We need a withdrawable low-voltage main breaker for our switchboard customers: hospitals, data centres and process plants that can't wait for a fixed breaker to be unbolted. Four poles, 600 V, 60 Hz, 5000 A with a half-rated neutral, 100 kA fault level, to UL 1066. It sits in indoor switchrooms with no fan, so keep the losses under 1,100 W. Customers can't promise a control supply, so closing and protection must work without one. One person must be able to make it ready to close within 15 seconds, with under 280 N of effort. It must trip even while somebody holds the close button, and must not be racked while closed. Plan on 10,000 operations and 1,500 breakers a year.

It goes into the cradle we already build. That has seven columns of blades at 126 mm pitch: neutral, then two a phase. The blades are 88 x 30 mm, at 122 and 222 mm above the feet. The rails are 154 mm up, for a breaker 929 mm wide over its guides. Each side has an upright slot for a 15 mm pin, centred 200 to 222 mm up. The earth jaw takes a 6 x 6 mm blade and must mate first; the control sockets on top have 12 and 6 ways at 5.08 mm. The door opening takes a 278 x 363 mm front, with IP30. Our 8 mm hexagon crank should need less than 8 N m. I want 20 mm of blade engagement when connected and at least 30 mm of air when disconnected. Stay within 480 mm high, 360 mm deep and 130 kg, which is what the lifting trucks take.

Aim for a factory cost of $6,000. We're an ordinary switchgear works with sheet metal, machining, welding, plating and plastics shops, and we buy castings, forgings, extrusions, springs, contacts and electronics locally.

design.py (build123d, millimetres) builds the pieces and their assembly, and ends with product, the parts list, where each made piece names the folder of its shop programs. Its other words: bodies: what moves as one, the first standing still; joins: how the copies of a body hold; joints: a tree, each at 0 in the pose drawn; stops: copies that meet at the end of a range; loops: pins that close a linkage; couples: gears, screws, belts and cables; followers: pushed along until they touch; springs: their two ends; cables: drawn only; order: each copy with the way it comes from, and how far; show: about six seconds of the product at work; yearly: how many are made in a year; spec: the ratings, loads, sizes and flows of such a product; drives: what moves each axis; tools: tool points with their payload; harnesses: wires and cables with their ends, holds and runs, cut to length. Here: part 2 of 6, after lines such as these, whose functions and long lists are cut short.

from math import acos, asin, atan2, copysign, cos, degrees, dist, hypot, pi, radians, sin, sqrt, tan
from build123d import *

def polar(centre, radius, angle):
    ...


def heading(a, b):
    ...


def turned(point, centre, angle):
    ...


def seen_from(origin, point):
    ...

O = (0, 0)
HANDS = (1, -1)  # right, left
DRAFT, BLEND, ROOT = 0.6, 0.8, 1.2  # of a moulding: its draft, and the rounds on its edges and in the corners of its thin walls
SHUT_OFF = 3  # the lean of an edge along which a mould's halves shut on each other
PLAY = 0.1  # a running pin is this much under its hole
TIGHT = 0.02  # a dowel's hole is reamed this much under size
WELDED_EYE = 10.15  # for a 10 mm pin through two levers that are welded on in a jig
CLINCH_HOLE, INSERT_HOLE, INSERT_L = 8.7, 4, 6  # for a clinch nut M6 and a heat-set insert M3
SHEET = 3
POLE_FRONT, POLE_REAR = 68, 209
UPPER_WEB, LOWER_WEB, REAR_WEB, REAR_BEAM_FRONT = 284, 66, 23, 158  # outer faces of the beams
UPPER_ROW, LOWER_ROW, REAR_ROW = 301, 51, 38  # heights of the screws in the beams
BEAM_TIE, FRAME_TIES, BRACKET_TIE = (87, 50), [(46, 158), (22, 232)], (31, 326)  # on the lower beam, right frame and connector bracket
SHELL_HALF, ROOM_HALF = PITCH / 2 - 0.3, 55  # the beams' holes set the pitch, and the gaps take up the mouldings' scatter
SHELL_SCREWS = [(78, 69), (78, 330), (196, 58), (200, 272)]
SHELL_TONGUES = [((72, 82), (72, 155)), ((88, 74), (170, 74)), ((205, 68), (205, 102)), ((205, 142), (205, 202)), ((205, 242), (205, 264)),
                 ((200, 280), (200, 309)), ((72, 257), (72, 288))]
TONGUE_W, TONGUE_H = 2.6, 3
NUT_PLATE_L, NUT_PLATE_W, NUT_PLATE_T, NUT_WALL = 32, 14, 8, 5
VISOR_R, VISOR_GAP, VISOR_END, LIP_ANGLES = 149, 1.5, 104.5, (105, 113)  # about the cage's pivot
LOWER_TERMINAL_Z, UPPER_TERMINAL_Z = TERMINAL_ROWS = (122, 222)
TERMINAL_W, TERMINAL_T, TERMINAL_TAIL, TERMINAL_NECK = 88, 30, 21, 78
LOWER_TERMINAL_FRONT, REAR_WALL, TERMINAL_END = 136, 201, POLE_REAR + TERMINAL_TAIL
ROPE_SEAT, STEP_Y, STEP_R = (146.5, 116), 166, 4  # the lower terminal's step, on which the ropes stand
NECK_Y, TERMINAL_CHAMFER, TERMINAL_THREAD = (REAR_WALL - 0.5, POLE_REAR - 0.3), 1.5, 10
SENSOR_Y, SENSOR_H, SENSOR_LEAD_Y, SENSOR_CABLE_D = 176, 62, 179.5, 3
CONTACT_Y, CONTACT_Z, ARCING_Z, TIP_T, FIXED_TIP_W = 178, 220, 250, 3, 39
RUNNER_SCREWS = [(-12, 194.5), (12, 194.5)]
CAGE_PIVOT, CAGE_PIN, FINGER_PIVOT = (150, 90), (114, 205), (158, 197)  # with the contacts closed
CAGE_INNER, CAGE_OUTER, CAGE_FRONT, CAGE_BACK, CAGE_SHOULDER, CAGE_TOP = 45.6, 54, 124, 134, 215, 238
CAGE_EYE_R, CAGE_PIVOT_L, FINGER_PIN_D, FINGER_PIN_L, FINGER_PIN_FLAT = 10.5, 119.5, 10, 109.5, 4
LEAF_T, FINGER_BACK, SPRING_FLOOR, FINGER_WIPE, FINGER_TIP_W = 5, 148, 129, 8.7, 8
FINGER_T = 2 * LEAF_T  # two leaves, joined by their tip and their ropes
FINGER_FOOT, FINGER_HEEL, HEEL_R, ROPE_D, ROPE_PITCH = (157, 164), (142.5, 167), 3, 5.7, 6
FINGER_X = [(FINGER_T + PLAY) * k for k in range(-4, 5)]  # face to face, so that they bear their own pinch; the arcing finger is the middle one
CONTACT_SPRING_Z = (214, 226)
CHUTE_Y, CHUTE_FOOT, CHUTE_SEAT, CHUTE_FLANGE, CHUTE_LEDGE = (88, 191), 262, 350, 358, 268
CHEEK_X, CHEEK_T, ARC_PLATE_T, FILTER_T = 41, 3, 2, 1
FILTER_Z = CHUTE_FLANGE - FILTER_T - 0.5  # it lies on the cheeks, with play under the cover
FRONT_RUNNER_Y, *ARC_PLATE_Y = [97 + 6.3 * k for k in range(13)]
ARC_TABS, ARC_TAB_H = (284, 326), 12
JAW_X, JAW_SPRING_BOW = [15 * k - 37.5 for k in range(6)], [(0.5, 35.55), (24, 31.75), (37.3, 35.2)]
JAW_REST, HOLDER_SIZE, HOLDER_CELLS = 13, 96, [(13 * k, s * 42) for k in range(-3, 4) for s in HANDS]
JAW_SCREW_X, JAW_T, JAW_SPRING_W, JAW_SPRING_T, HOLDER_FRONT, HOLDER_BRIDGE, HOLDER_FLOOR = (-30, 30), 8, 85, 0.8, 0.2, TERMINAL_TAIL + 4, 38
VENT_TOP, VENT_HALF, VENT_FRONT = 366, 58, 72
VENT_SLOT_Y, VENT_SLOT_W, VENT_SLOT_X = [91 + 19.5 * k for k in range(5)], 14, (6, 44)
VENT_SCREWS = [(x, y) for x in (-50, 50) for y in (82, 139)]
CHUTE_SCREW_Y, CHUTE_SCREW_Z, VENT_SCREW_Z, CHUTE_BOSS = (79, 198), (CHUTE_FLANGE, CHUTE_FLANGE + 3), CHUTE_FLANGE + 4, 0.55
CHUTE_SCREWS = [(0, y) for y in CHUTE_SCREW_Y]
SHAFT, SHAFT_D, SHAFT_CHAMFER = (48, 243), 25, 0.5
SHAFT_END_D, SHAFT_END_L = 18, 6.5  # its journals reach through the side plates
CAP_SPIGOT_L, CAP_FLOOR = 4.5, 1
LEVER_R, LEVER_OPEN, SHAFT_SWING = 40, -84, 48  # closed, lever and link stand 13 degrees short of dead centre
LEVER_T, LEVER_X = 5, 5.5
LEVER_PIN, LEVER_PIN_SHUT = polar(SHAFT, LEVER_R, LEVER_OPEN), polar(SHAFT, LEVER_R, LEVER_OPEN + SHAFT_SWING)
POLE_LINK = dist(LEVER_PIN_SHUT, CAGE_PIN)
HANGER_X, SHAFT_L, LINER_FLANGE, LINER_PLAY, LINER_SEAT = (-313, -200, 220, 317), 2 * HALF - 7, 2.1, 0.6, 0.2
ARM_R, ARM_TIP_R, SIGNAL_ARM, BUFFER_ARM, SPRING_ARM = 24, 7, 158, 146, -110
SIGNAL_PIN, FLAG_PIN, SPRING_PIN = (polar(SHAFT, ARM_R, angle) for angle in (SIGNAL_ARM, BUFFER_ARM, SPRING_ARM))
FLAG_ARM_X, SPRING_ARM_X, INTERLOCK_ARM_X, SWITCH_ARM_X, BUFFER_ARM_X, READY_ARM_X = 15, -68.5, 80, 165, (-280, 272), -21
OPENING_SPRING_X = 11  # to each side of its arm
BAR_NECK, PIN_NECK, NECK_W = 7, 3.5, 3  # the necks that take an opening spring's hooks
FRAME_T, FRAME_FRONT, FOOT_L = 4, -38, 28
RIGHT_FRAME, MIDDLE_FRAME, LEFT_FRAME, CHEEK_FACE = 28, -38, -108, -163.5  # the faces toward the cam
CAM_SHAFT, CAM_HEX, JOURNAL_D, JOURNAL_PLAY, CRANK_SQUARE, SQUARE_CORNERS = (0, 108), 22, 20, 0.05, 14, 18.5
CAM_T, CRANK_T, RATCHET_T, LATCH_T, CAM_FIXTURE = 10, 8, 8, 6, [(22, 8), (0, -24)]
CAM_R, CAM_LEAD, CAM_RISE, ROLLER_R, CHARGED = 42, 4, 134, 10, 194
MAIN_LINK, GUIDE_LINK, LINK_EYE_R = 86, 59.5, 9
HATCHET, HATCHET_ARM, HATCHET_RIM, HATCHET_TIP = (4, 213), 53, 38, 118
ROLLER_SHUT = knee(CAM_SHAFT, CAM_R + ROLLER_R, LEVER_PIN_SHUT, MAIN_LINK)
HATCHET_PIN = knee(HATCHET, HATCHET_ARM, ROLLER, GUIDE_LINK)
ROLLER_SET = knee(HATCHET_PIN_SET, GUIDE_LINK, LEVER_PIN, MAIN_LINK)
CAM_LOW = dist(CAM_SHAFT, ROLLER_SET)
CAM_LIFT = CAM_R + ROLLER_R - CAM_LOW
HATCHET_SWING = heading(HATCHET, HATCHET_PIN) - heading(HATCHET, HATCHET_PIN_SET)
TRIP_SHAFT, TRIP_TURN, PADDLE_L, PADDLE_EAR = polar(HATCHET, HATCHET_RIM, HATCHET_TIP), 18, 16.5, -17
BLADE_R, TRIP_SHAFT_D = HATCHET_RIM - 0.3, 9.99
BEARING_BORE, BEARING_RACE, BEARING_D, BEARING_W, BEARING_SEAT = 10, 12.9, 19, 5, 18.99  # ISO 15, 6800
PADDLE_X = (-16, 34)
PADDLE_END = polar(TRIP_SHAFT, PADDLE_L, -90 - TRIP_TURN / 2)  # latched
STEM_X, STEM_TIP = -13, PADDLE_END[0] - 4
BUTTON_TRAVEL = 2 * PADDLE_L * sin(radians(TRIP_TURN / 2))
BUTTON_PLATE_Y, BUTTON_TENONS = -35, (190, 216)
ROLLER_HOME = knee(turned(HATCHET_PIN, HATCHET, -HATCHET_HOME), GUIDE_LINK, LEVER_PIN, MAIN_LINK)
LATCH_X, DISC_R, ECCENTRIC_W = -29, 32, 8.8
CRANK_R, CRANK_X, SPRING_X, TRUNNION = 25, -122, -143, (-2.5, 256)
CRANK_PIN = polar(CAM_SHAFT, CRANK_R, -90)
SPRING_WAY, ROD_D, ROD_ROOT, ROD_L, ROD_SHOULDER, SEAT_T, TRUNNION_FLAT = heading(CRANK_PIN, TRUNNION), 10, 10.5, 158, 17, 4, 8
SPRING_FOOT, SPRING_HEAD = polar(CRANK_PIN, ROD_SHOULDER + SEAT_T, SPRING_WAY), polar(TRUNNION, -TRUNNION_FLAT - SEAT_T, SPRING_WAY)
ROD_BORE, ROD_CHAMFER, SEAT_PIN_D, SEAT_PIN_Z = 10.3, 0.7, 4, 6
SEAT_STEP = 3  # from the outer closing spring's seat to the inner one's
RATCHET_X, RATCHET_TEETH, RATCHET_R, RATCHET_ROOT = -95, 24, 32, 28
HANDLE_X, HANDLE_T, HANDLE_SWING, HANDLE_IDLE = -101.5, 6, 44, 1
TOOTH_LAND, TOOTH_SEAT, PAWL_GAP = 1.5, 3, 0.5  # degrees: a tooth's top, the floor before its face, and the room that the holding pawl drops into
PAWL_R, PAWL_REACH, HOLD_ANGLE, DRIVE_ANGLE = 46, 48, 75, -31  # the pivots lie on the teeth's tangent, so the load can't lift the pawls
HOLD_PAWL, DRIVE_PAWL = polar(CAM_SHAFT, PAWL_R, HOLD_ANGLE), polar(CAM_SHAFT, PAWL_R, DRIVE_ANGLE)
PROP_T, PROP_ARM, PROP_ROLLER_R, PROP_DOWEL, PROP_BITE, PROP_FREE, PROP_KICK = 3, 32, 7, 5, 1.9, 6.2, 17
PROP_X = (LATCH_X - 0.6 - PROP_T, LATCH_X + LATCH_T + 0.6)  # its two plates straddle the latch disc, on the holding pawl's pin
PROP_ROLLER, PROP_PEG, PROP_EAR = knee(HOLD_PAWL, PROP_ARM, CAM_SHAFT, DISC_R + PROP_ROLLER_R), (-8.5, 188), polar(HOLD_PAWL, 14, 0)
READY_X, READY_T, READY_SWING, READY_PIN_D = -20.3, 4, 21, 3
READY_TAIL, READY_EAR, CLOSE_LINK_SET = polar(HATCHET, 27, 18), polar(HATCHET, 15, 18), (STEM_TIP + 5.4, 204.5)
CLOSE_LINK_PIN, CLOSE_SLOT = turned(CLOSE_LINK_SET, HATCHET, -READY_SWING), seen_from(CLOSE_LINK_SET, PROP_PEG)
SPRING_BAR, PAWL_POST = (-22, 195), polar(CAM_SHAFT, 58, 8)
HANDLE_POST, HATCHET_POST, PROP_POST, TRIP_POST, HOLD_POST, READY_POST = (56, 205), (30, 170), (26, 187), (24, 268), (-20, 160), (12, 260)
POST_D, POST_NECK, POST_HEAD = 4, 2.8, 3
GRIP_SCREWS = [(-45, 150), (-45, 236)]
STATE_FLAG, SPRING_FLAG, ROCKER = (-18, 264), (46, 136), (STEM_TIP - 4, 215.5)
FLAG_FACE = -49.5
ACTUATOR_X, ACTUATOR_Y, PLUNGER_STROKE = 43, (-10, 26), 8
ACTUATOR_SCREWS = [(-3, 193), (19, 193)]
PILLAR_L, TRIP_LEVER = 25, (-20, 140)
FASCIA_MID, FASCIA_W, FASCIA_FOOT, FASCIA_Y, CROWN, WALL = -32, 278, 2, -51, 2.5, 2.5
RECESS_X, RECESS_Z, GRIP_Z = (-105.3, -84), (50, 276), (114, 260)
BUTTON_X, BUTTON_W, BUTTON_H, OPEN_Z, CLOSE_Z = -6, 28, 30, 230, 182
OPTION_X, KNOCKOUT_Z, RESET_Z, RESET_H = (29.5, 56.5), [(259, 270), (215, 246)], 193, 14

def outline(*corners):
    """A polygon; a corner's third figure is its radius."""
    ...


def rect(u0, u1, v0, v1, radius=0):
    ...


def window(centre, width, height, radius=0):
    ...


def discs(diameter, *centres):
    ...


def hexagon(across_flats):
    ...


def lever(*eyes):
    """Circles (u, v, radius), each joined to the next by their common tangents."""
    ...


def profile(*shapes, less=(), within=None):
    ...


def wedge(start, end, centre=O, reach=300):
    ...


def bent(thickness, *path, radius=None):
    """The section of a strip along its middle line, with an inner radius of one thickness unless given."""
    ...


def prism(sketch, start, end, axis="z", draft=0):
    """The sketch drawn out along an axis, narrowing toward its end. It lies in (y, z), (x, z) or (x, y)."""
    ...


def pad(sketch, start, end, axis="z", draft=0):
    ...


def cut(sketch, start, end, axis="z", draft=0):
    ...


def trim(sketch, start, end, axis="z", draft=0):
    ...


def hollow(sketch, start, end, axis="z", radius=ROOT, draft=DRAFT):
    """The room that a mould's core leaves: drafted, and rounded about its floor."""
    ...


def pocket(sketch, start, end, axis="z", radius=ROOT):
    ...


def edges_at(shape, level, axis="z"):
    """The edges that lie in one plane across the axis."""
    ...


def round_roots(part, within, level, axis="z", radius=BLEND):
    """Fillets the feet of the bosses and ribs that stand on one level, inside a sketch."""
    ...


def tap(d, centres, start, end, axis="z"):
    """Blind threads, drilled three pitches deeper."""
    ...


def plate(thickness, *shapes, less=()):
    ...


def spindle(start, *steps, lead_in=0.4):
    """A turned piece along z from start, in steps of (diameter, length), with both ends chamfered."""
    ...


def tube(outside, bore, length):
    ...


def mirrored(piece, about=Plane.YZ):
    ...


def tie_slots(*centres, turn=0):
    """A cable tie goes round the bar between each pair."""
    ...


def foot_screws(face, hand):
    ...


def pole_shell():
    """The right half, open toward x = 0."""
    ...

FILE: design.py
POLE_NUTS = [(POLE_FRONT, 1, UPPER_ROW), (POLE_FRONT, 1, LOWER_ROW), (POLE_REAR, -1, REAR_ROW)]  # face, way in, height


def shell_tongues(width):
    """The joint overlaps, so that gas and creepage find no straight way out."""
    return profile(*[lever((*a, width / 2), (*b, width / 2)) for a, b in SHELL_TONGUES])


def make_right_pole_shell():
    with BuildPart() as part:
        add(pole_shell())
        pocket(shell_tongues(TONGUE_W + 0.3), 0, TONGUE_H + 0.4, "x", 0.7)
        cut(discs(5.4, *SHELL_SCREWS), 10, 0, "x", DRAFT)
        pocket(discs(11.5, *SHELL_SCREWS), SHELL_HALF, 10, "x", 0.5)
    return part.part


def make_left_pole_shell():
    with BuildPart() as part:
        add(mirrored(pole_shell()))
        pad(shell_tongues(TONGUE_W), 0, TONGUE_H, "x", DRAFT)
        cut(discs(3.9, *SHELL_SCREWS), 0, -18, "x", DRAFT)
        pocket(discs(11.5, *SHELL_SCREWS), -SHELL_HALF, -22, "x", 2)
    return part.part


def make_nut_plate():
    """Shut in between the shells; it spreads the pull of a pole screw over the moulding."""
    return plate(NUT_PLATE_T, window(O, NUT_PLATE_L, NUT_PLATE_W), less=[discs(8)])


def terminal(front):
    """A copper bar, necked where the shells' rear wall keys it, and tapped for the jaw holder."""
    with BuildPart() as part:
        pad(rect(-TERMINAL_W / 2, TERMINAL_W / 2, front, TERMINAL_END), -TERMINAL_T / 2, TERMINAL_T / 2)
        chamfer(part.edges().filter_by(Axis.X).group_by(Axis.Y)[-1], TERMINAL_CHAMFER)
        for s in (-1, 1):
            cut(rect(s * TERMINAL_NECK / 2, s * TERMINAL_W, *NECK_Y), -TERMINAL_T, TERMINAL_T)
        tap(5, [(x, 0) for x in JAW_SCREW_X], TERMINAL_END, TERMINAL_END - TERMINAL_THREAD, "y")
    return part.part


def make_upper_terminal():
    with BuildPart() as part:
        add(terminal(CONTACT_Y + TIP_T))
        tap(5, RUNNER_SCREWS, TERMINAL_T / 2, TERMINAL_T / 2 - TERMINAL_THREAD)
    return part.part


def make_lower_terminal():
    """Its stepped nose reaches into the cage, close over the pivot, so that the ropes rise straight to the fingers and hardly bend as the cage swings."""
    seat = ROPE_SEAT[1] - LOWER_TERMINAL_Z
    with BuildPart() as part:
        add(terminal(LOWER_TERMINAL_FRONT))
        cut(outline((LOWER_TERMINAL_FRONT, seat), (STEP_Y, seat, STEP_R), (STEP_Y, TERMINAL_T), (LOWER_TERMINAL_FRONT, TERMINAL_T)), -TERMINAL_W, TERMINAL_W, "x")
    return part.part


def make_fixed_tip():
    """One for the four main fingers on each side. It is of silver and tin oxide, to which their silver-nickel doesn't weld."""
    return plate(TIP_T, window(O, FIXED_TIP_W, 16))


def make_finger_tip():
    """Crowned, so that it rolls on the fixed contact."""
    with BuildPart() as part:
        pad(window(O, FINGER_TIP_W, 12), 0, TIP_T)
        trim(discs(60, (0, TIP_T - 30)), -FINGER_T, FINGER_T, "x")
    return part.part


def make_arcing_tip():
    return make_finger_tip()


def make_runner_tip():
    return plate(TIP_T, window(O, 20, 14))


def make_arc_runner():
    foot, face = UPPER_TERMINAL_Z + TERMINAL_T / 2, CONTACT_Y + TIP_T
    with BuildPart() as part:
        pad(bent(SHEET, (face + SHEET / 2, 340), (face + SHEET / 2, foot + SHEET / 2), (REAR_WALL - 0.5, foot + SHEET / 2), radius=2), -20, 20, "x")
        cut(discs(5.5, *RUNNER_SCREWS), foot, foot + SHEET)
    return part.part


def finger(*head):
    """One leaf, drawn closed, about its pivot. A main finger's contact is nearer to the pivot than its foot is, so a fault current, which drives the whole finger forward, presses the tip on.
    The flat in its hole keeps the row together, with play for the arcing finger to lead and for each finger to settle."""
    hole = profile(discs(FINGER_PIN_D), within=rect(-FINGER_PIN_D, FINGER_PIN_D, -FINGER_PIN_FLAT - PLAY, FINGER_PIN_D))
    heel, sole = FINGER_HEEL[0] - HEEL_R, FINGER_FOOT[1]
    corners = [(heel, sole, HEEL_R), (169, sole, 2), (171, 188), *head, (FINGER_BACK, 207, 4), (145, 202, 4), (145, 180, 6), (heel, 171, HEEL_R)]
    return plate(LEAF_T, outline(*[(*seen_from(FINGER_PIVOT, c), *c[2:]) for c in corners]), less=[hole])


def make_main_finger():
    seat = CONTACT_Y - TIP_T
    return finger((171, 207, 4), (seat, CONTACT_Z - 7), (seat, CONTACT_Z + 7), (166, 235, 4), (FINGER_BACK, 235, 3))


def make_arcing_finger():
    """Its horn leads the arc's moving root forward, through the plates' notches, to the front runner."""
    seat = CONTACT_Y - TIP_T
    horn = [(165, 267, 8), (139, 278, 3), (135, 269.5, 3), (153, 258, 8), (FINGER_BACK, 236, 8)]
    return finger((171, 232, 4), (seat, ARCING_Z - 7), (seat, ARCING_Z + 7), *horn)


def cage_room():
    """Between the cheeks. A rib across its floor carries the finger pin's load to the lugs."""
    half, rib = CAGE_INNER + (172 - CAGE_BACK) * tan(radians(DRAFT)), FINGER_PIVOT[1]
    with BuildPart() as part:
        for low, high, floor in ((60, 260, 142), (60, rib - 4.6, CAGE_BACK), (rib + 4.6, 260, CAGE_BACK)):
            add(hollow(rect(-half, half, low, high, 2.5), 172, floor, "y", 1.5))
    return part.part


def cage_side():
    nose = polar(CAGE_PIVOT, VISOR_R, VISOR_END)
    visor = [(CAGE_BACK, CAGE_TOP), (*nose, 1), (nose[0] + 1, 230.5, 1), (CAGE_FRONT, 229, 2)]
    foot = [(CAGE_FRONT, 104), polar(CAGE_PIVOT, CAGE_EYE_R, -135), polar(CAGE_PIVOT, CAGE_EYE_R, -10)]
    return profile(outline(*foot, (170, 188), (170, 207), (CAGE_PIVOT[0], CAGE_SHOULDER), *visor), discs(2 * CAGE_EYE_R, CAGE_PIVOT))


def cage_moulding():
    """Drawn as it stands with the contacts closed. Its visor runs under the shell's lip before the arcing tips part. The mould parts across y at the pivot."""
    heel, lean = turned(FINGER_HEEL, FINGER_PIVOT, -FINGER_WIPE), tan(radians(DRAFT))
    with BuildPart() as part:
        pad(cage_side(), -CAGE_OUTER - 1, CAGE_OUTER + 1, "x")
        waist = [(CAGE_OUTER - 40 * lean, 110), (CAGE_OUTER, CAGE_PIVOT[0]), (CAGE_OUTER - 22 * lean, 172)]
        trim(outline(*waist, *[(-x, y) for x, y in waist[::-1]]), 70, 240)
        add(cage_room(), mode=Mode.SUBTRACT)
        pad(window((0, heel[1]), 2 * CAGE_INNER + 4, 9), CAGE_BACK, heel[0] - HEEL_R, "y", DRAFT)  # the fingers' heels stop on this ledge
        for s in (-1, 1):
            lug = prism(lever((*CAGE_PIN, 9.5), (128, CAGE_PIN[1], 13)), s * 4, s * 12, "x")
            add(lug & prism(rect(s * 5.2, s * (LEVER_X + LEVER_T), 180, 230), 126, 100, "y", DRAFT))
        round_roots(part, window((0, CAGE_PIN[1]), 30, 32), CAGE_FRONT, "y", ROOT)
        cut(discs(8.6, *[(x, z) for x in FINGER_X for z in CONTACT_SPRING_Z]), CAGE_BACK + 2, SPRING_FLOOR, "y", DRAFT)
    return part.part


def make_cage():
    with BuildPart() as part:
        add(cage_moulding())
        cut(discs(10, CAGE_PIVOT, CAGE_PIN), -CAGE_OUTER, CAGE_OUTER, "x")
        cut(discs(FINGER_PIN_D, FINGER_PIVOT), -CAGE_OUTER, CAGE_OUTER, "x")
    return part.part


def make_cage_pivot():
    return spindle(-CAGE_PIVOT_L / 2, (10 - PLAY, CAGE_PIVOT_L))


def make_finger_pin():
    with BuildPart() as part:
        add(spindle(-FINGER_PIN_L / 2, (FINGER_PIN_D - PLAY, FINGER_PIN_L)))
        cut(rect(-4, 4, -FINGER_PIN_D, -FINGER_PIN_FLAT), -ROOM_HALF, ROOM_HALF)
    return part.part


def pole_link_moulding():
    return prism(lever((0, 0, 9), (POLE_LINK, 0, 9)), 0, 10, draft=DRAFT)


def make_pole_link():
    """Insulates the cage from the main shaft."""
    with BuildPart() as part:
        add(pole_link_moulding())
        cut(discs(10, O, (POLE_LINK, 0)), 0, 10)
    return part.part


def make_current_sensor():
    """Measuring coil and supply winding, potted in one case."""
    with BuildPart() as part:
        pad(window(O, 2 * ROOM_HALF - 0.4, SENSOR_H, 6), SENSOR_Y, REAR_WALL - 0.8, "y")
        fillet(part.faces().filter_by(Axis.Y).edges(), 2.5)
        cut(window(O, TERMINAL_W + 1, TERMINAL_T + 1), SENSOR_Y, REAR_WALL, "y")
    return part.part


def make_chute_body():
    front, rear = CHUTE_Y[0] + 0.8, CHUTE_Y[1] - 0.8
    with BuildPart() as part:
        pad(rect(-VENT_HALF, VENT_HALF, VENT_FRONT, POLE_REAR, 2), CHUTE_FLANGE, CHUTE_SEAT, draft=DRAFT)
        fillet(edges_at(part, CHUTE_SEAT), 1.5)
        pad(rect(-ROOM_HALF + 0.3, ROOM_HALF - 0.3, front, rear, 3), CHUTE_SEAT, CHUTE_FOOT, draft=DRAFT)
        room = CHEEK_X + CHEEK_T + 1.1
        cut(rect(-room, room, front + 3.2, rear - 3.2), CHUTE_FLANGE, CHUTE_LEDGE, draft=DRAFT)
        cut(rect(-CHEEK_X, CHEEK_X, front + 4.6, rear - 4.6), CHUTE_LEDGE, CHUTE_FOOT, draft=DRAFT)
        cut(discs(2.3, *VENT_SCREWS), CHUTE_FLANGE, CHUTE_SEAT + 1.5)
        pad(discs(11, *CHUTE_SCREWS), CHUTE_SEAT, CHUTE_SEAT - CHUTE_BOSS)
        cut(discs(5.6, *CHUTE_SCREWS), CHUTE_FLANGE, CHUTE_SEAT - CHUTE_BOSS, draft=DRAFT)
    return part.part


def make_chute_cheek():
    slots = [window((y + ARC_PLATE_T / 2, z), ARC_PLATE_T + 0.2, ARC_TAB_H + 0.2) for y in (FRONT_RUNNER_Y, *ARC_PLATE_Y) for z in ARC_TABS]
    return plate(CHEEK_T, rect(CHUTE_Y[0] + 5.1, CHUTE_Y[1] - 5.1, CHUTE_LEDGE, FILTER_Z), less=slots)


def chute_plate(*notch):
    tabs = [rect(s * (CHEEK_X - 5), s * (CHEEK_X + CHEEK_T), z - ARC_TAB_H / 2, z + ARC_TAB_H / 2, 1) for s in (-1, 1) for z in ARC_TABS]
    return plate(ARC_PLATE_T, outline((-CHEEK_X, 270, 1), *notch, (CHEEK_X, 270, 1), (CHEEK_X, 348, 1), (-CHEEK_X, 348, 1)), *tabs)


def make_arc_plate():
    """Its notch draws the arc up into a slit off the middle; every other plate is turned over, so the arc must zigzag."""
    return chute_plate((-26, 270, 3), (1.5, 298, 3), (1.5, 314, 2), (6.5, 314, 2), (6.5, 298, 3), (26, 270, 3))


def make_front_runner():
    """Its tongue takes the arc from the horn, so that the arc spans all twelve plates."""
    return chute_plate((-16, 270, 3), (-10, 264, 3), (10, 264, 3), (16, 270, 3))


def make_chute_filter():
    with BuildPart() as part:
        with BuildSketch():
            RectangleRounded(2 * (CHEEK_X + CHEEK_T) + 1, CHUTE_Y[1] - CHUTE_Y[0] - 8.4, 1)
            with GridLocations(7, 30, 11, 3):
                SlotOverall(26, 3, rotation=90, mode=Mode.SUBTRACT)
        extrude(amount=FILTER_T)
    return part.part


def make_chute_cover():
    with BuildPart() as part:
        pad(profile(rect(-VENT_HALF, VENT_HALF, VENT_FRONT, POLE_REAR, 2), less=[rect(-19, 19, 60, 86, 1)]), CHUTE_FLANGE, VENT_TOP, draft=DRAFT)
        slots = [rect(s * VENT_SLOT_X[0], s * VENT_SLOT_X[1], y, y + VENT_SLOT_W, 1) for s in (-1, 1) for y in VENT_SLOT_Y]
        for openings, floor in ((profile(*slots), CHUTE_FLANGE), (discs(3.4, *VENT_SCREWS), CHUTE_FLANGE), (discs(6.5, *VENT_SCREWS), VENT_SCREW_Z),
                                (discs(5.7, (0, CHUTE_SCREW_Y[1])), CHUTE_FLANGE), (discs(10.6, (0, CHUTE_SCREW_Y[1])), CHUTE_SCREW_Z[1])):
            cut(openings, VENT_TOP, floor, draft=DRAFT)
    return part.part


def make_jaw():
    """Bridges the terminal's tail and the cradle's blade, 88 x 30; drawn from the pole's rear face and the terminal's middle.
    Its heel rests on the holder's bridge until the blade lifts its nose by 1.5."""
    face = TERMINAL_T / 2
    heel, nose = [(11, 17), (21, 17, 1), (23, JAW_REST, 1), (28, JAW_REST, 1)], [(34, 20, 3), (48, face - 2.45, 6), (58, 19, 1)]
    return plate(JAW_T, outline((0.2, 20, 1), (11, 20), *heel, *nose, (58, 28, 1), (37.8, 28), (37.8, 32, 1), (0.2, 32, 1)), discs(14, (11, face + 7)))


def make_jaw_spring():
    """A bowed comb, one tongue a jaw, drawn 0.4 into the jaws that it presses."""
    with BuildPart() as part:
        pad(bent(JAW_SPRING_T, *JAW_SPRING_BOW, radius=10), -JAW_SPRING_W / 2, JAW_SPRING_W / 2, "x")
        cut(profile(*[rect(x - 9, x - 6, 8, 44, 1) for x in JAW_X[1:]]), 28, 38)
        lean = heading(*JAW_SPRING_BOW[:2])
        with Locations((JAW_X[2], *polar(JAW_SPRING_BOW[0], 4, lean))):
            Cylinder(1.5, 4, rotation=(lean, 0, 0), mode=Mode.SUBTRACT)  # the die's pilot hole
    return part.part


def holder_mouth():
    """The way in for the cradle's blade, down to the holder's bridge."""
    return prism(window(O, TERMINAL_W + 3, 40), HOLDER_FLOOR + 4, TERMINAL_TAIL, "y", 3)


def holder_cells():
    """They make a box girder of each wall that a jaw spring bears on."""
    return prism(profile(*[window(cell, 10.4, 6, 1) for cell in HOLDER_CELLS]), HOLDER_FRONT, HOLDER_FLOOR + 3.5, "y", DRAFT)


def make_jaw_holder():
    """A thermoset, so that it doesn't creep under the jaw springs on the hot terminal."""
    with BuildPart() as part:
        pad(window(O, HOLDER_SIZE, HOLDER_SIZE, 3), HOLDER_FRONT, HOLDER_FLOOR + 3.5, "y", DRAFT)
        pocket(window(O, 89, 72, 1.8), HOLDER_FRONT, HOLDER_FLOOR, "y", 1)
        add([holder_mouth(), holder_cells()], mode=Mode.SUBTRACT)
        cut(profile(*[window((x, 0), JAW_T + 0.5, 60) for x in JAW_X]), HOLDER_FLOOR + 3.5, HOLDER_FLOOR, "y", DRAFT)
        pad(window(O, 92, 2 * JAW_REST), TERMINAL_TAIL, HOLDER_BRIDGE, "y", DRAFT)
        fillet(edges_at(part, HOLDER_BRIDGE, "y").filter_by(Axis.Z), ROOT)
        cut(discs(5.6, *[(x, 0) for x in JAW_SCREW_X]), HOLDER_BRIDGE, TERMINAL_TAIL, "y", DRAFT)
    return part.part


# Main shaft

def headed_pin(grip):
    """A 10 mm pin with its head below z = 0 and a groove for a DIN 6799 clip 8 past the grip."""
    return spindle(-2, (14, 2), (10 - PLAY, grip), (8, 1.05), (10 - PLAY, 2))


LINK_GRIP, TOGGLE_GRIP, PAWL_GRIP = 2 * (LEVER_X + LEVER_T) + 0.2, 30.2, 14.7
FRAME_GRIP = RIGHT_FRAME - MIDDLE_FRAME + 2 * FRAME_T + 0.2
PROP_PIN_HEAD = PROP_X[1] + PROP_T + PLAY


def make_link_pin():
    return headed_pin(LINK_GRIP)


def make_toggle_pin():
    return headed_pin(TOGGLE_GRIP)


def make_pawl_pin():
    return headed_pin(PAWL_GRIP)


def make_frame_pin():
    return headed_pin(FRAME_GRIP)


def make_prop_pin():
    """Carries the holding pawl between the frames and the prop beside them."""
    return headed_pin(FRAME_GRIP + PROP_PIN_HEAD - MIDDLE_FRAME)


OPENING_SPRINGS_X = [SPRING_ARM_X + LEVER_T / 2 + s * OPENING_SPRING_X for s in HANDS]


def make_spring_bar():
    """A frame pin, along -x from the middle frame, with a neck for each opening spring's hook."""
    with BuildPart() as part:
        add(make_frame_pin())
        for x in OPENING_SPRINGS_X:
            cut(profile(discs(12), less=[discs(BAR_NECK)]), MIDDLE_FRAME - x - NECK_W / 2, MIDDLE_FRAME - x + NECK_W / 2)
    return part.part


def make_main_shaft():
    with BuildPart() as part:
        for diameter, length in ((SHAFT_D, SHAFT_L), (SHAFT_END_D, SHAFT_L + 2 * SHAFT_END_L)):
            pad(discs(diameter), -length / 2, length / 2)
            rims = part.edges().filter_by(GeomType.CIRCLE).sort_by(Axis.Z)
            chamfer([rims[0], rims[-1]], SHAFT_CHAMFER)
    return part.part


def make_pole_lever():
    return plate(LEVER_T, lever((0, 0, 18.5), (LEVER_R, 0, 10.5)), less=[discs(SHAFT_D + PLAY), discs(WELDED_EYE, (LEVER_R, 0))])


def make_shaft_arm():
    return plate(LEVER_T, lever((0, 0, 18), (ARM_R, 0, ARM_TIP_R)), less=[discs(SHAFT_D + PLAY), discs(6 - TIGHT, (ARM_R, 0))])


def make_spring_pin():
    """Pressed through its arm, with a neck on each side for an opening spring's hook."""
    end, neck = (6 + TIGHT, 3), (PIN_NECK, NECK_W)
    return spindle(-OPENING_SPRING_X - NECK_W / 2 - end[1], end, neck, (end[0], 2 * OPENING_SPRING_X - NECK_W), neck, end)


def make_shaft_cap():
    """The main shaft's end bearing, caught between the shaft's shoulder and the side plate. Its spigot lines the plate's hole for the journal, and shows in it."""
    with BuildPart() as part:
        pad(discs(31.5), -15, 0, draft=DRAFT)
        Cone(22.2 / 2, 22.1 / 2, CAP_SPIGOT_L, align=(Align.CENTER, Align.CENTER, Align.MIN))
        chamfer(part.edges().sort_by(Axis.Z)[-1], 0.4)
        cut(discs(SHAFT_D + 0.8), -15, -3, draft=DRAFT)
        cut(discs(SHAFT_END_D + 0.5), -3, CAP_SPIGOT_L - CAP_FLOOR, draft=DRAFT)
    return part.part


def shaft_notch(radius, reach=30):
    return profile(discs(2 * radius, SHAFT), rect(SHAFT[0], SHAFT[0] + reach, SHAFT[1] - radius, SHAFT[1] + radius))


def liner_groove():
    """Its floor spreads toward the open side, to fill the notch's mouth."""
    floor = lever((*SHAFT, 14.85), (SHAFT[0] + 12, SHAFT[1], 15))
    return prism(profile(rect(SHAFT[0] - 80, SHAFT[0] + 12, SHAFT[1] - 25, SHAFT[1] + 25), less=[Pos(-0.14, 0) * floor]), -0.1, FRAME_T + 0.1)


def liner_bore():
    """It widens at the open side, where its edges lean for the mould to shut on."""
    radius, ends = SHAFT_D / 2 + LINER_PLAY, (-LINER_FLANGE, FRAME_T + LINER_FLANGE)
    mouth = prism(window((SHAFT[0] + 15, SHAFT[1]), 8, 2 * radius + 1), *ends, draft=SHUT_OFF)
    return prism(Pos(LINER_PLAY - LINER_SEAT, 0) * shaft_notch(radius, 11.3), *ends, draft=DRAFT) + mouth


def make_shaft_liner():
    """A half bearing that straddles a frame's notch. The pole links press the shaft into its seat; up and down it leaves room for the bent feet's scatter."""
    with BuildPart() as part:
        pad(shaft_notch(17.5, 12), -LINER_FLANGE, FRAME_T + LINER_FLANGE, draft=DRAFT)
        add(liner_groove(), mode=Mode.SUBTRACT)
        add(liner_bore(), mode=Mode.SUBTRACT)
    return part.part


def footed(web, *feet):
    """An upright plate from x = 0 with feet for clinch nuts bent toward +x, each given as (its outer face, the way to the web)."""
    with BuildPart() as part:
        pad(web, 0, FRAME_T, "x")
        for face, inward in feet:
            mid = face + inward * FRAME_T / 2
            pad(bent(FRAME_T, (FRAME_T / 2, face + inward * 12), (FRAME_T / 2, mid), (FOOT_L, mid)), 16, 62, "y")
            cut(discs(CLINCH_HOLE, *foot_screws(0, 1)), face, face + inward * FRAME_T)
    return part.part


def make_shaft_hanger():
    web = outline((16, UPPER_WEB - 10), (16, 250, 10), (30, 218, 8), (62, 218, 3), (62, UPPER_WEB - 10))
    return mirrored(footed(profile(web, less=[shaft_notch(15)]), (UPPER_WEB, -1)))


def make_interlock_bar():
    """A yoke on the main shaft's pin. Its foot drops behind the release button when the contacts close; the bevel throws back a button that is only touched."""
    foot = 36 - SIGNAL_PIN[1]
    bar = outline((-1.5, foot, 1), (5, foot, 1), (5, 58, 1), (-5, 58, 1), (-5, foot + 6))
    return plate(3, bar, rect(-10, 8, -9, 9, 2), less=[lever((-2, 0, 3.1), (1, 0, 3.1))])


# Stored-energy mechanism

def button_mortises():
    return profile(*[window((BUTTON_PLATE_Y + SHEET / 2, z), SHEET + 0.2, 10.2) for z in BUTTON_TENONS])


def mechanism_frame(*openings):
    web = profile(rect(FRAME_FRONT, 62, LOWER_WEB + 10, UPPER_WEB - 10), less=[shaft_notch(15), discs(23, CAM_SHAFT), *openings])
    return footed(web, (UPPER_WEB, -1), (LOWER_WEB, 1))


def make_right_frame():
    """The toggle's pin goes in through the notch in its back."""
    return mechanism_frame(lever((*LEVER_PIN, 9), (POLE_FRONT, LEVER_PIN[1], 9)), discs(10, HATCHET), discs(BEARING_SEAT, TRIP_SHAFT), discs(5, STATE_FLAG, ROCKER, TRIP_LEVER),
                           discs(POST_D, HATCHET_POST), discs(3.4, *ACTUATOR_SCREWS), tie_slots(*FRAME_TIES), button_mortises())


def make_middle_frame():
    return mirrored(mechanism_frame(discs(32, CAM_SHAFT), discs(10, HATCHET, HOLD_PAWL, SPRING_BAR), discs(BEARING_SEAT, TRIP_SHAFT), discs(5, SPRING_FLAG),
                                    discs(POST_D, PROP_POST, TRIP_POST, HOLD_POST, READY_POST), button_mortises()))


def make_left_frame():
    return mirrored(mechanism_frame(discs(14, TRUNNION), discs(10, HOLD_PAWL, SPRING_BAR), discs(POST_D, HANDLE_POST)))


def make_spring_cheek():
    web = outline((-18, UPPER_WEB - 10, 4), (-18, 238, 10), (14, 238, 10), (36, 262, 6), (62, 262, 3), (62, UPPER_WEB - 10))
    return footed(profile(web, less=[discs(14, TRUNNION)]), (UPPER_WEB, -1))


HEX_X = (RATCHET_X - 0.3, RIGHT_FRAME - 1.7)


def square_end():
    """Milled on a shaft's end that was first turned down."""
    return profile(window(O, CRANK_SQUARE, CRANK_SQUARE), within=discs(SQUARE_CORNERS))


def make_cam_shaft():
    with BuildPart() as part:
        add(spindle(CRANK_X, (SQUARE_CORNERS, CRANK_T), (JOURNAL_D - JOURNAL_PLAY, RIGHT_FRAME + 2 - CRANK_X)))
        pad(hexagon(CAM_HEX), *HEX_X)
        cut(profile(discs(CAM_HEX), less=[window(O, CRANK_SQUARE, CRANK_SQUARE)]), CRANK_X, CRANK_X + CRANK_T)
        cut(discs(4, (0, CRANK_X + CRANK_T / 2)), -20, 20, "x")
    return part.part


def on_hexagon(thickness, *shapes, less=()):
    return plate(thickness, *shapes, less=[hexagon(CAM_HEX + PLAY), *less])


def make_closing_cam():
    """A hollow in which the reset roller stands free, a rise that eases off as the contact springs bite, and a dwell that holds the toggle through the next charge."""
    start = heading(CAM_SHAFT, ROLLER_SET) - CHARGED - CAM_LEAD
    flank = []
    for k in range(13):
        radius, slope = CAM_LOW + CAM_LIFT * sin(pi * k / 24), CAM_LIFT * cos(pi * k / 24) * 90 / CAM_RISE
        angle = start - CAM_RISE * k / 12
        flank.append(polar(polar(O, radius, angle), -ROLLER_R, angle + degrees(atan2(slope, radius))))
    seat, lip = turned(seen_from(CAM_SHAFT, ROLLER_HOME), O, -CHARGED), polar(O, CAM_R, heading(CAM_SHAFT, ROLLER_SHUT) - CHARGED - 6)
    with BuildPart() as part:
        with BuildSketch():
            with BuildLine():
                Spline(*flank)
                ThreePointArc(flank[-1], polar(O, CAM_R, -45), lip)
                hollow = ThreePointArc(flank[0], polar(seat, ROLLER_R + 0.6, start + 190), polar(seat, ROLLER_R + 2, start + 85))
                Line(hollow @ 1, lip)
            make_face()
            fillet(vertices().sort_by_distance(hollow @ 1)[0], 8)
            add(hexagon(CAM_HEX + PLAY), mode=Mode.SUBTRACT)
            add(discs(8, *CAM_FIXTURE), mode=Mode.SUBTRACT)  # it is screwed down by these while the flank is milled
        extrude(amount=CAM_T, dir=(0, 0, 1))
    return part.part


def make_ratchet_wheel():
    """Three teeth are left uncut, so that the handle runs free once the spring is charged."""
    step, corners = 360 / RATCHET_TEETH, []
    for k in range(RATCHET_TEETH):
        face = HOLD_ANGLE + PAWL_REACH + PAWL_GAP + k * step
        if not 0 < (face + CHARGED - DRIVE_ANGLE - PAWL_REACH) % 360 < HANDLE_SWING:
            corners += [polar(O, RATCHET_ROOT, face - TOOTH_SEAT), (*polar(O, RATCHET_ROOT, face), 0.2)]
        corners += [polar(O, RATCHET_R, face), polar(O, RATCHET_R, face + TOOTH_LAND)]
    return on_hexagon(RATCHET_T, outline(*corners))


TOOTH_THRUST = heading(HOLD_PAWL, PROP_ROLLER) - 2  # along the prop when it is half lifted: the load can't throw the roller out, and hardly holds it in
TOOTH_FACE = [turned(seen_from(CAM_SHAFT, polar(polar(PROP_ROLLER, -PROP_ROLLER_R, TOOTH_THRUST), reach, TOOTH_THRUST - 90)), O, -CHARGED) for reach in (-6, PROP_BITE)]


def make_latch_disc():
    root, tip = TOOTH_FACE
    face = heading(O, tip)
    return on_hexagon(LATCH_T, discs(2 * DISC_R), outline(polar(O, DISC_R - 4, face + 8), root, tip, turned(tip, O, -8), polar(O, DISC_R - 1, face - 45)))


def make_flag_eccentric():
    with BuildPart() as part:
        pad(discs(40, (0, -3)), 0, 3.5, draft=DRAFT)
        pad(hexagon(CAM_HEX + 5), 3.5, ECCENTRIC_W, draft=DRAFT)
        cut(hexagon(CAM_HEX + 0.3), 0, ECCENTRIC_W, draft=DRAFT)
    return part.part


CAM_SLEEVE, PIN_SLEEVE = (30, 26), (14, 10)  # drawn tubes: outside, bore


def make_long_cam_sleeve():
    return tube(*CAM_SLEEVE, LATCH_X - ECCENTRIC_W - RATCHET_X - RATCHET_T)


def make_short_cam_sleeve():
    return tube(*CAM_SLEEVE, -CAM_T / 2 - LATCH_X - LATCH_T)


def make_end_cam_sleeve():
    return tube(*CAM_SLEEVE, HEX_X[1] - CAM_T / 2)


def make_prop_sleeve():
    return tube(*PIN_SLEEVE, PROP_X[0] - MIDDLE_FRAME - PLAY)


def make_ready_sleeve():
    return tube(*PIN_SLEEVE, READY_X - MIDDLE_FRAME - PLAY)


def make_latch_sleeve():
    return tube(*PIN_SLEEVE, -CAM_T / 2 - READY_X - READY_T - 2 * PLAY)


def make_hatchet_sleeve():
    return tube(*PIN_SLEEVE, RIGHT_FRAME - CAM_T / 2 - PLAY)


def make_pawl_sleeve():
    return tube(*PIN_SLEEVE, MIDDLE_FRAME - FRAME_T - RATCHET_X - RATCHET_T - PLAY)


def make_spring_crank():
    with BuildPart() as part:
        add(plate(CRANK_T, lever((0, 0, 16), (0, -CRANK_R, 13)), less=[window(O, CRANK_SQUARE + PLAY, CRANK_SQUARE + PLAY), discs(14, (0, -CRANK_R))]))
        cut(discs(4 - TIGHT, (0, CRANK_T / 2)), -20, 20, "x")
    return part.part


def make_crank_pin():
    """Along -x from the crank's inner face; a groove for a DIN 6799 clip 12 keeps the spring rod on."""
    return spindle(0, (14, 8), (20, CRANK_X - SPRING_X - 5.1), (14 - PLAY, 10.2), (12, 1.35), (14 - PLAY, 2))


def make_rod_eye():
    """The spring rod is welded into its notch, and its shoulders carry the lower seat."""
    return plate(10, discs(26), rect(-13, 13, 0, ROD_SHOULDER), less=[discs(14), window((0, ROD_ROOT + 10), ROD_D + PLAY, 20)])


SEAT_PIN = polar(SPRING_HEAD, -SEAT_PIN_Z, SPRING_WAY)
ROD_SLOT, ROD_SLOT_W = [dist(CRANK_PIN, SEAT_PIN) - travel for travel in (2 * CRANK_R + 2, 0)], SEAT_PIN_D + 0.3

def make_spring_rod():
    """Along z from the crank pin. The upper seat's pin runs in its slot, whose end cages the springs when they are out of the mechanism."""
    with BuildPart() as part:
        add(spindle(ROD_ROOT, (ROD_D, ROD_L), lead_in=ROD_CHAMFER))
        cut(lever(*[(0, z, ROD_SLOT_W / 2) for z in ROD_SLOT]), -ROD_D, ROD_D, "y")
    return part.part


def seat_blank():
    with BuildPart() as part:
        add(spindle(-SEAT_T, (40, SEAT_T), (29.5, SEAT_STEP), (20.5, 12 - SEAT_STEP)))
        cut(discs(ROD_BORE), -SEAT_T, 12)
    return part.part


def make_spring_seat():
    """Its two steps centre the nested closing springs; the inner one covers the cross pin's ends."""
    with BuildPart() as part:
        add(seat_blank())
        cut(discs(SEAT_PIN_D - TIGHT, (0, SEAT_PIN_Z)), -20, 20, "y")
    return part.part


def trunnion_blank():
    reach = LEFT_FRAME - FRAME_T - CHEEK_FACE - 0.2
    return spindle(CHEEK_FACE - SPRING_X - FRAME_T + 0.1, (14 - PLAY, FRAME_T), (25, reach), (14 - PLAY, FRAME_T))


def make_trunnion():
    """Rocks between the left frame and the cheek; the spring rod slides through it."""
    with BuildPart() as part:
        add(trunnion_blank())
        cut(rect(-20, 20, -20, -TRUNNION_FLAT), -30, 40)
        cut(discs(ROD_BORE), -20, 20, "y")
    return part.part


ROLLER_BORE, PROP_ROLLER_BORE = 12, PROP_DOWEL + PLAY / 2


def make_roller():
    """It runs on a lined bush, so that friction takes about 16 of the closing springs' 45 J, and the poles 15."""
    with BuildPart() as part:
        add(spindle(0, (2 * ROLLER_R, CAM_T)))
        cut(discs(ROLLER_BORE), 0, CAM_T)
    return part.part


def make_main_link():
    return plate(4, lever((0, 0, LINK_EYE_R), (MAIN_LINK, 0, LINK_EYE_R)), less=[discs(10, O, (MAIN_LINK, 0))])


def make_guide_link():
    return plate(LEVER_T, lever((0, 0, LINK_EYE_R), (GUIDE_LINK, 0, LINK_EYE_R)), less=[discs(10, O, (GUIDE_LINK, 0))])


HATCHET_EAR = polar(HATCHET, 23, 30)
HATCHET_NOSE = HATCHET_TIP + HATCHET_SWING - degrees(asin(TRIP_SHAFT_D / 2 / HATCHET_RIM))


def make_hatchet():
    """Drawn tripped. Latched, its nose bears on the trip shaft's round side; tripped, its rim holds that shaft turned."""
    pin, ear = seen_from(HATCHET, HATCHET_PIN), seen_from(HATCHET, HATCHET_EAR)
    blade = profile(discs(2 * BLADE_R), within=wedge(HATCHET_NOSE - HATCHET_SWING - 5, HATCHET_NOSE))
    return plate(10, lever((*pin, LINK_EYE_R), (0, 0, 12), (*ear, 5)), blade, less=[discs(10, O, pin), discs(POST_D, ear)])


def make_closing_prop():
    """One of two plates that three dowels join. The roller between them rests on the latch disc and stops its tooth just past dead centre."""
    dowels = [seen_from(HOLD_PAWL, point) for point in (PROP_ROLLER, PROP_PEG, PROP_EAR)]
    return plate(PROP_T, *[lever((0, 0, 8.5), (*dowel, 5.5)) for dowel in dowels], less=[discs(10), discs(PROP_DOWEL - TIGHT, *dowels)])


def make_prop_roller():
    with BuildPart() as part:
        add(spindle(0, (2 * PROP_ROLLER_R, LATCH_T)))
        cut(discs(PROP_ROLLER_BORE), 0, LATCH_T)
    return part.part


def make_ready_lever():
    """Drawn lifted. It lets the close link down only while the main shaft's arm is off its tail (contacts open) and the paddle's pin is off its finger (latch set)."""
    face = PADDLE_END[0] + READY_PIN_D / 2 + PLAY - HATCHET[0]
    finger = Rot(0, 0, -READY_SWING) * outline((face, -6), (-4, -2), (face + 6, 8, 4), (face + 5, 20.5, 2), (face, 20.5, 2))
    pin, tail, ear = (seen_from(HATCHET, point) for point in (CLOSE_LINK_PIN, READY_TAIL, READY_EAR))
    return plate(READY_T, lever((*pin, 6), (0, 0, 9), (*tail, 4)), finger, less=[discs(10), discs(5, pin), discs(POST_D, ear)])


def make_close_link():
    """Hangs from the ready lever with its slot on the prop's peg. Let down, its nose faces the close button's stem; lifted, the stem passes under it.
    Let down on a stem that is still pressed, it only rests there, so the breaker can't pump."""
    (slot, peg), nose, level = CLOSE_SLOT, STEM_TIP + 0.3 - CLOSE_LINK_SET[0], CLOSE_Z - CLOSE_LINK_SET[1]
    body = outline((nose, 0), (nose, level - 2, 1), (slot, level - 2), (slot, peg))
    return plate(READY_T, lever((0, 0, 6.5), (slot, peg + 1, 6), (slot, peg - 14, 6)), body,
                 less=[discs(6.1), lever(*[(slot, z, PROP_DOWEL / 2 + 0.15) for z in (peg + 1, peg - 14)])])


TRIP_SHAFT_X = (MIDDLE_FRAME - FRAME_T - 1.15, RIGHT_FRAME + FRAME_T + 0.1)  # its two clip grooves
TRIP_FLAT, TRIP_FLAT_W = HATCHET_TIP - 90 - TRIP_TURN / 2, 12  # the way that its flat faces


def trip_shaft_blank(stock=0):
    (left, right), d = TRIP_SHAFT_X, TRIP_SHAFT_D + 2 * stock
    return spindle(left - 2, (d, 2), (8, 1.05), (d, right - left - 1.05), (8, 1.05), (d, 8), lead_in=0.4 + stock)


def make_trip_shaft():
    """Cut to half its section where the hatchet passes. It runs in ball bearings, so that only the nose drags: 400 N on it, 850 N in a short circuit, ask 23 and 44 N at a paddle."""
    with BuildPart() as part:
        add(trip_shaft_blank())
        cut(wedge(TRIP_FLAT - 90, TRIP_FLAT + 90), -TRIP_FLAT_W / 2, TRIP_FLAT_W / 2)
        cut(discs(2.5, *[(0, x + 3) for x in PADDLE_X]), -8, 8, "y")
    return part.part


def make_trip_paddle():
    with BuildPart() as part:
        add(plate(6, lever((0, 0, 8), (PADDLE_EAR, 0, 5)), rect(0, PADDLE_L, -3, 3), discs(8, (PADDLE_L, 0)),
                  less=[discs(10), discs(POST_D, (PADDLE_EAR, 0)), discs(READY_PIN_D, (PADDLE_L, 0))]))
        cut(discs(2.5 - TIGHT, (0, 3)), -10, 10, "y")
    return part.part


PAWL_EAR, PAWL_WHEEL = 14, (-PAWL_R, 0)
PAWL_FACE = [polar(PAWL_WHEEL, r, PAWL_REACH) for r in (RATCHET_ROOT + 0.2, RATCHET_R + 2)]


def make_pawl():
    """Its x points away from the cam shaft."""
    beak = outline((-6, 0), (*polar(PAWL_WHEEL, RATCHET_R + 2, PAWL_REACH - 13), 3), *PAWL_FACE, (*polar(PAWL_WHEEL, 42, PAWL_REACH - 9), 6), (3, 7))
    return plate(RATCHET_T, lever((0, 0, 8.5), (PAWL_EAR, 0, 4.5)), beak, less=[discs(10), discs(POST_D, (PAWL_EAR, 0))])


HANDLE_LOBE = degrees(asin((8 + 5 - PLAY / 2) / PAWL_R))  # from the stop pin to a lobe of radius 8 that touches it
HANDLE_EAR = polar(CAM_SHAFT, 56, HOLD_ANGLE + 24)


def make_handle_lever():
    """Two lobes meet the holding pawl's pin at the ends of the stroke."""
    grip = [seen_from(CAM_SHAFT, p) for p in GRIP_SCREWS]
    pawl, post, ear = (seen_from(CAM_SHAFT, p) for p in (DRIVE_PAWL, PAWL_POST, HANDLE_EAR))
    rest, end = polar(O, PAWL_R, HOLD_ANGLE + HANDLE_LOBE), polar(O, PAWL_R, HOLD_ANGLE - HANDLE_SWING - HANDLE_LOBE)
    return plate(HANDLE_T, lever((0, 0, 19), (-41, 32, 9), (grip[1][0], grip[1][1] + 8, 5)), lever((*ear, 5), (*rest, 8), (0, 0, 8)),
                 lever((0, 0, 18), (*pawl, 9), (*post, 6), (*end, 8), (0, 0, 8)), outline(O, pawl, post, end),
                 less=[discs(JOURNAL_D), discs(10, pawl), discs(4, *grip), discs(POST_D, post, ear)])


GRIP_X = (RECESS_X[0] + 0.8, RECESS_X[1] - 0.8)


def grip_room():
    corners = [(-51, GRIP_Z[0] + 2), (-30, GRIP_Z[0] - 0.4), (-30, GRIP_Z[1] - 21.5), (-51, GRIP_Z[1] - 2.2)]
    return hollow(outline(*[(*corner, 2) for corner in corners]), GRIP_X[0], GRIP_X[1] - WALL, "x", 1, SHUT_OFF)


def make_handle_grip():
    """A tray open to the left, with a skirt that keeps the slot shut through the stroke."""
    left, right = GRIP_X
    with BuildPart() as part:
        pad(outline((-53, GRIP_Z[0], 1), (-38, GRIP_Z[0] - 2), (-35, 124), (-35, GRIP_Z[1] - 14), (-50, GRIP_Z[1], 1), (-53, GRIP_Z[1], 1)), left, right, "x", DRAFT)
        pad(profile(discs(81, CAM_SHAFT), less=[discs(74, CAM_SHAFT)], within=rect(-50, -25, 70, 117)), left, right, "x", DRAFT)
        add(grip_room(), mode=Mode.SUBTRACT)
        pad(discs(7.5, *GRIP_SCREWS), right - WALL, HANDLE_X + HANDLE_T, "x", DRAFT)
        cut(discs(2.9, *GRIP_SCREWS), HANDLE_X + HANDLE_T, right - WALL, "x", DRAFT)
    return part.part


def make_button_plate():
    """Guides the buttons' stems; its tongue stops the hatchet."""
    tenons = [rect(MIDDLE_FRAME - FRAME_T, RIGHT_FRAME + FRAME_T, z - 5, z + 5) for z in BUTTON_TENONS]
    low, high, tip = CLOSE_Z - 6, OPEN_Z + 7, 160
    body = outline((MIDDLE_FRAME, low, 1), (-11, low, 2), (-CAM_T / 2, tip, 1), (CAM_T / 2, tip, 1), (20, low, 2), (RIGHT_FRAME, low, 1), (RIGHT_FRAME, high, 1), (MIDDLE_FRAME, high, 1))
    return plate(SHEET, body, *tenons, less=[discs(6.2, (STEM_X, OPEN_Z), (STEM_X, CLOSE_Z))])


BUTTON_FACE, BUTTON_RIM = FASCIA_Y - CROWN, -44


def make_push_button():
    """The open and close buttons; two ears keep each behind the fascia."""
    with BuildPart() as part:
        pad(window(O, BUTTON_W - 0.4, BUTTON_H - 0.4, 1), BUTTON_RIM, BUTTON_FACE, "y", DRAFT)
        pad(window(O, BUTTON_W + 5, 12), BUTTON_RIM, BUTTON_RIM - 2, "y")
        pocket(window(O, BUTTON_W - 4, BUTTON_H - 4, 1.2), BUTTON_RIM, BUTTON_FACE + WALL, "y", 0.9)
        stem = STEM_X - BUTTON_X
        flutes = [window((stem + u * 2.9, v * 2.9), 4, 4, 0.5) for u in HANDS for v in HANDS]
        pad(profile(discs(6.2, (stem, 0)), less=flutes), BUTTON_FACE + WALL, STEM_TIP, "y", DRAFT)
        pad(window((5, 0), 1.6, 12), BUTTON_FACE + WALL, BUTTON_PLATE_Y - BUTTON_TRAVEL, "y", DRAFT)  # ends the stroke on the button plate
        round_roots(part, window(O, BUTTON_W - 7, BUTTON_H - 7), BUTTON_FACE + WALL, "y", 0.4)
    return part.part


def flag_face(pivot, low, high):
    """The section of a flag's face: an arc about its pivot that shows in the window."""
    radius = pivot[0] - FLAG_FACE
    return profile(discs(2 * radius), less=[discs(2 * radius - 5)], within=rect(-radius - 1, -radius / 2, low - pivot[1], high - pivot[1]))


def make_state_flag():
    """Its fork slips over a pin of the main shaft as the mechanism is pushed in."""
    y, z = seen_from(STATE_FLAG, FLAG_PIN)
    with BuildPart() as part:
        mouth = outline((y + 3, z), (y + 9, z - 6), (y + 9, z + 6))
        fork = profile(rect(y - 12, y + 7, z - 5.5, z + 5.5, 1), less=[lever((y - 1.5, z, 3.1), (y + 20, z, 3.1)), mouth])
        for arm in (lever((-29, -2, 2), (0, 0, 6)), lever((0, 0, 5), (y - 10, z, 3.5)), fork):
            pad(arm, 4, 0, draft=DRAFT)
        pad(flag_face(STATE_FLAG, 246.5, 270), 4, BUTTON_X - BUTTON_W / 2 - STATE_FLAG_X, draft=DRAFT)
        pad(discs(11), 4, RIGHT_FRAME - STATE_FLAG_X - 0.1, draft=DRAFT)
        for end in (-1, 9.9):
            cut(discs(6.05), 4, end, draft=-DRAFT)
    return part.part


STATE_FLAG_X, SPRING_FLAG_X = FLAG_ARM_X + LEVER_T + 0.2, MIDDLE_FRAME + 0.1


def make_spring_flag():
    """Lies on the cam shaft's eccentric, which lifts it as the spring is charged."""
    rest = seen_from(SPRING_FLAG, (CAM_SHAFT[0], CAM_SHAFT[1] + 17))
    with BuildPart() as part:
        pad(profile(rect(FLAG_FACE - SPRING_FLAG[0] + 1.5, 0, rest[1], rest[1] + 9), discs(16)), 0, 3.8, draft=DRAFT)
        cut(discs(6.2), 0, 3.8, draft=DRAFT)
        pad(flag_face(SPRING_FLAG, 111, 135), 0, BUTTON_X + BUTTON_W / 2 + 1 - SPRING_FLAG_X, draft=DRAFT)
    return part.part


ROCKER_ARM, PLUNGER_NOSE = PADDLE_END[1] - ROCKER[1], 20


def make_trip_rocker():
    """The actuator throws its forked foot forward; its head turns the trip shaft with 1.5 times that force."""
    foot = RESET_Z - ROCKER[1]
    with BuildPart() as part:
        for arm in (lever((0, ROCKER_ARM, 2.5), (0, 0, 6)), discs(8, (0, ROCKER_ARM)), rect(-4.5, 4.5, foot - 4, 0, 1)):
            pad(arm, 7.7, 3.7, draft=DRAFT)
        cut(lever((0, foot + 0.5, 1.6), (0, foot - 6, 1.6)), 3.7, 7.7, draft=DRAFT)
        pad(discs(11), 3.7, 0.1, draft=DRAFT)
        cut(discs(6.2), 7.7, 0, draft=DRAFT)
    return part.part


def make_trip_actuator():
    with BuildPart() as part:
        pad(window(O, 2 * (ACTUATOR_X - RIGHT_FRAME - FRAME_T), 20, 1), *ACTUATOR_Y, "y")
        cut(discs(6.1), ACTUATOR_Y[0], ACTUATOR_Y[0] + 20, "y")
        cut(discs(3, *[(y, 0) for y, _ in ACTUATOR_SCREWS]), -11, -5, "x")
    return part.part
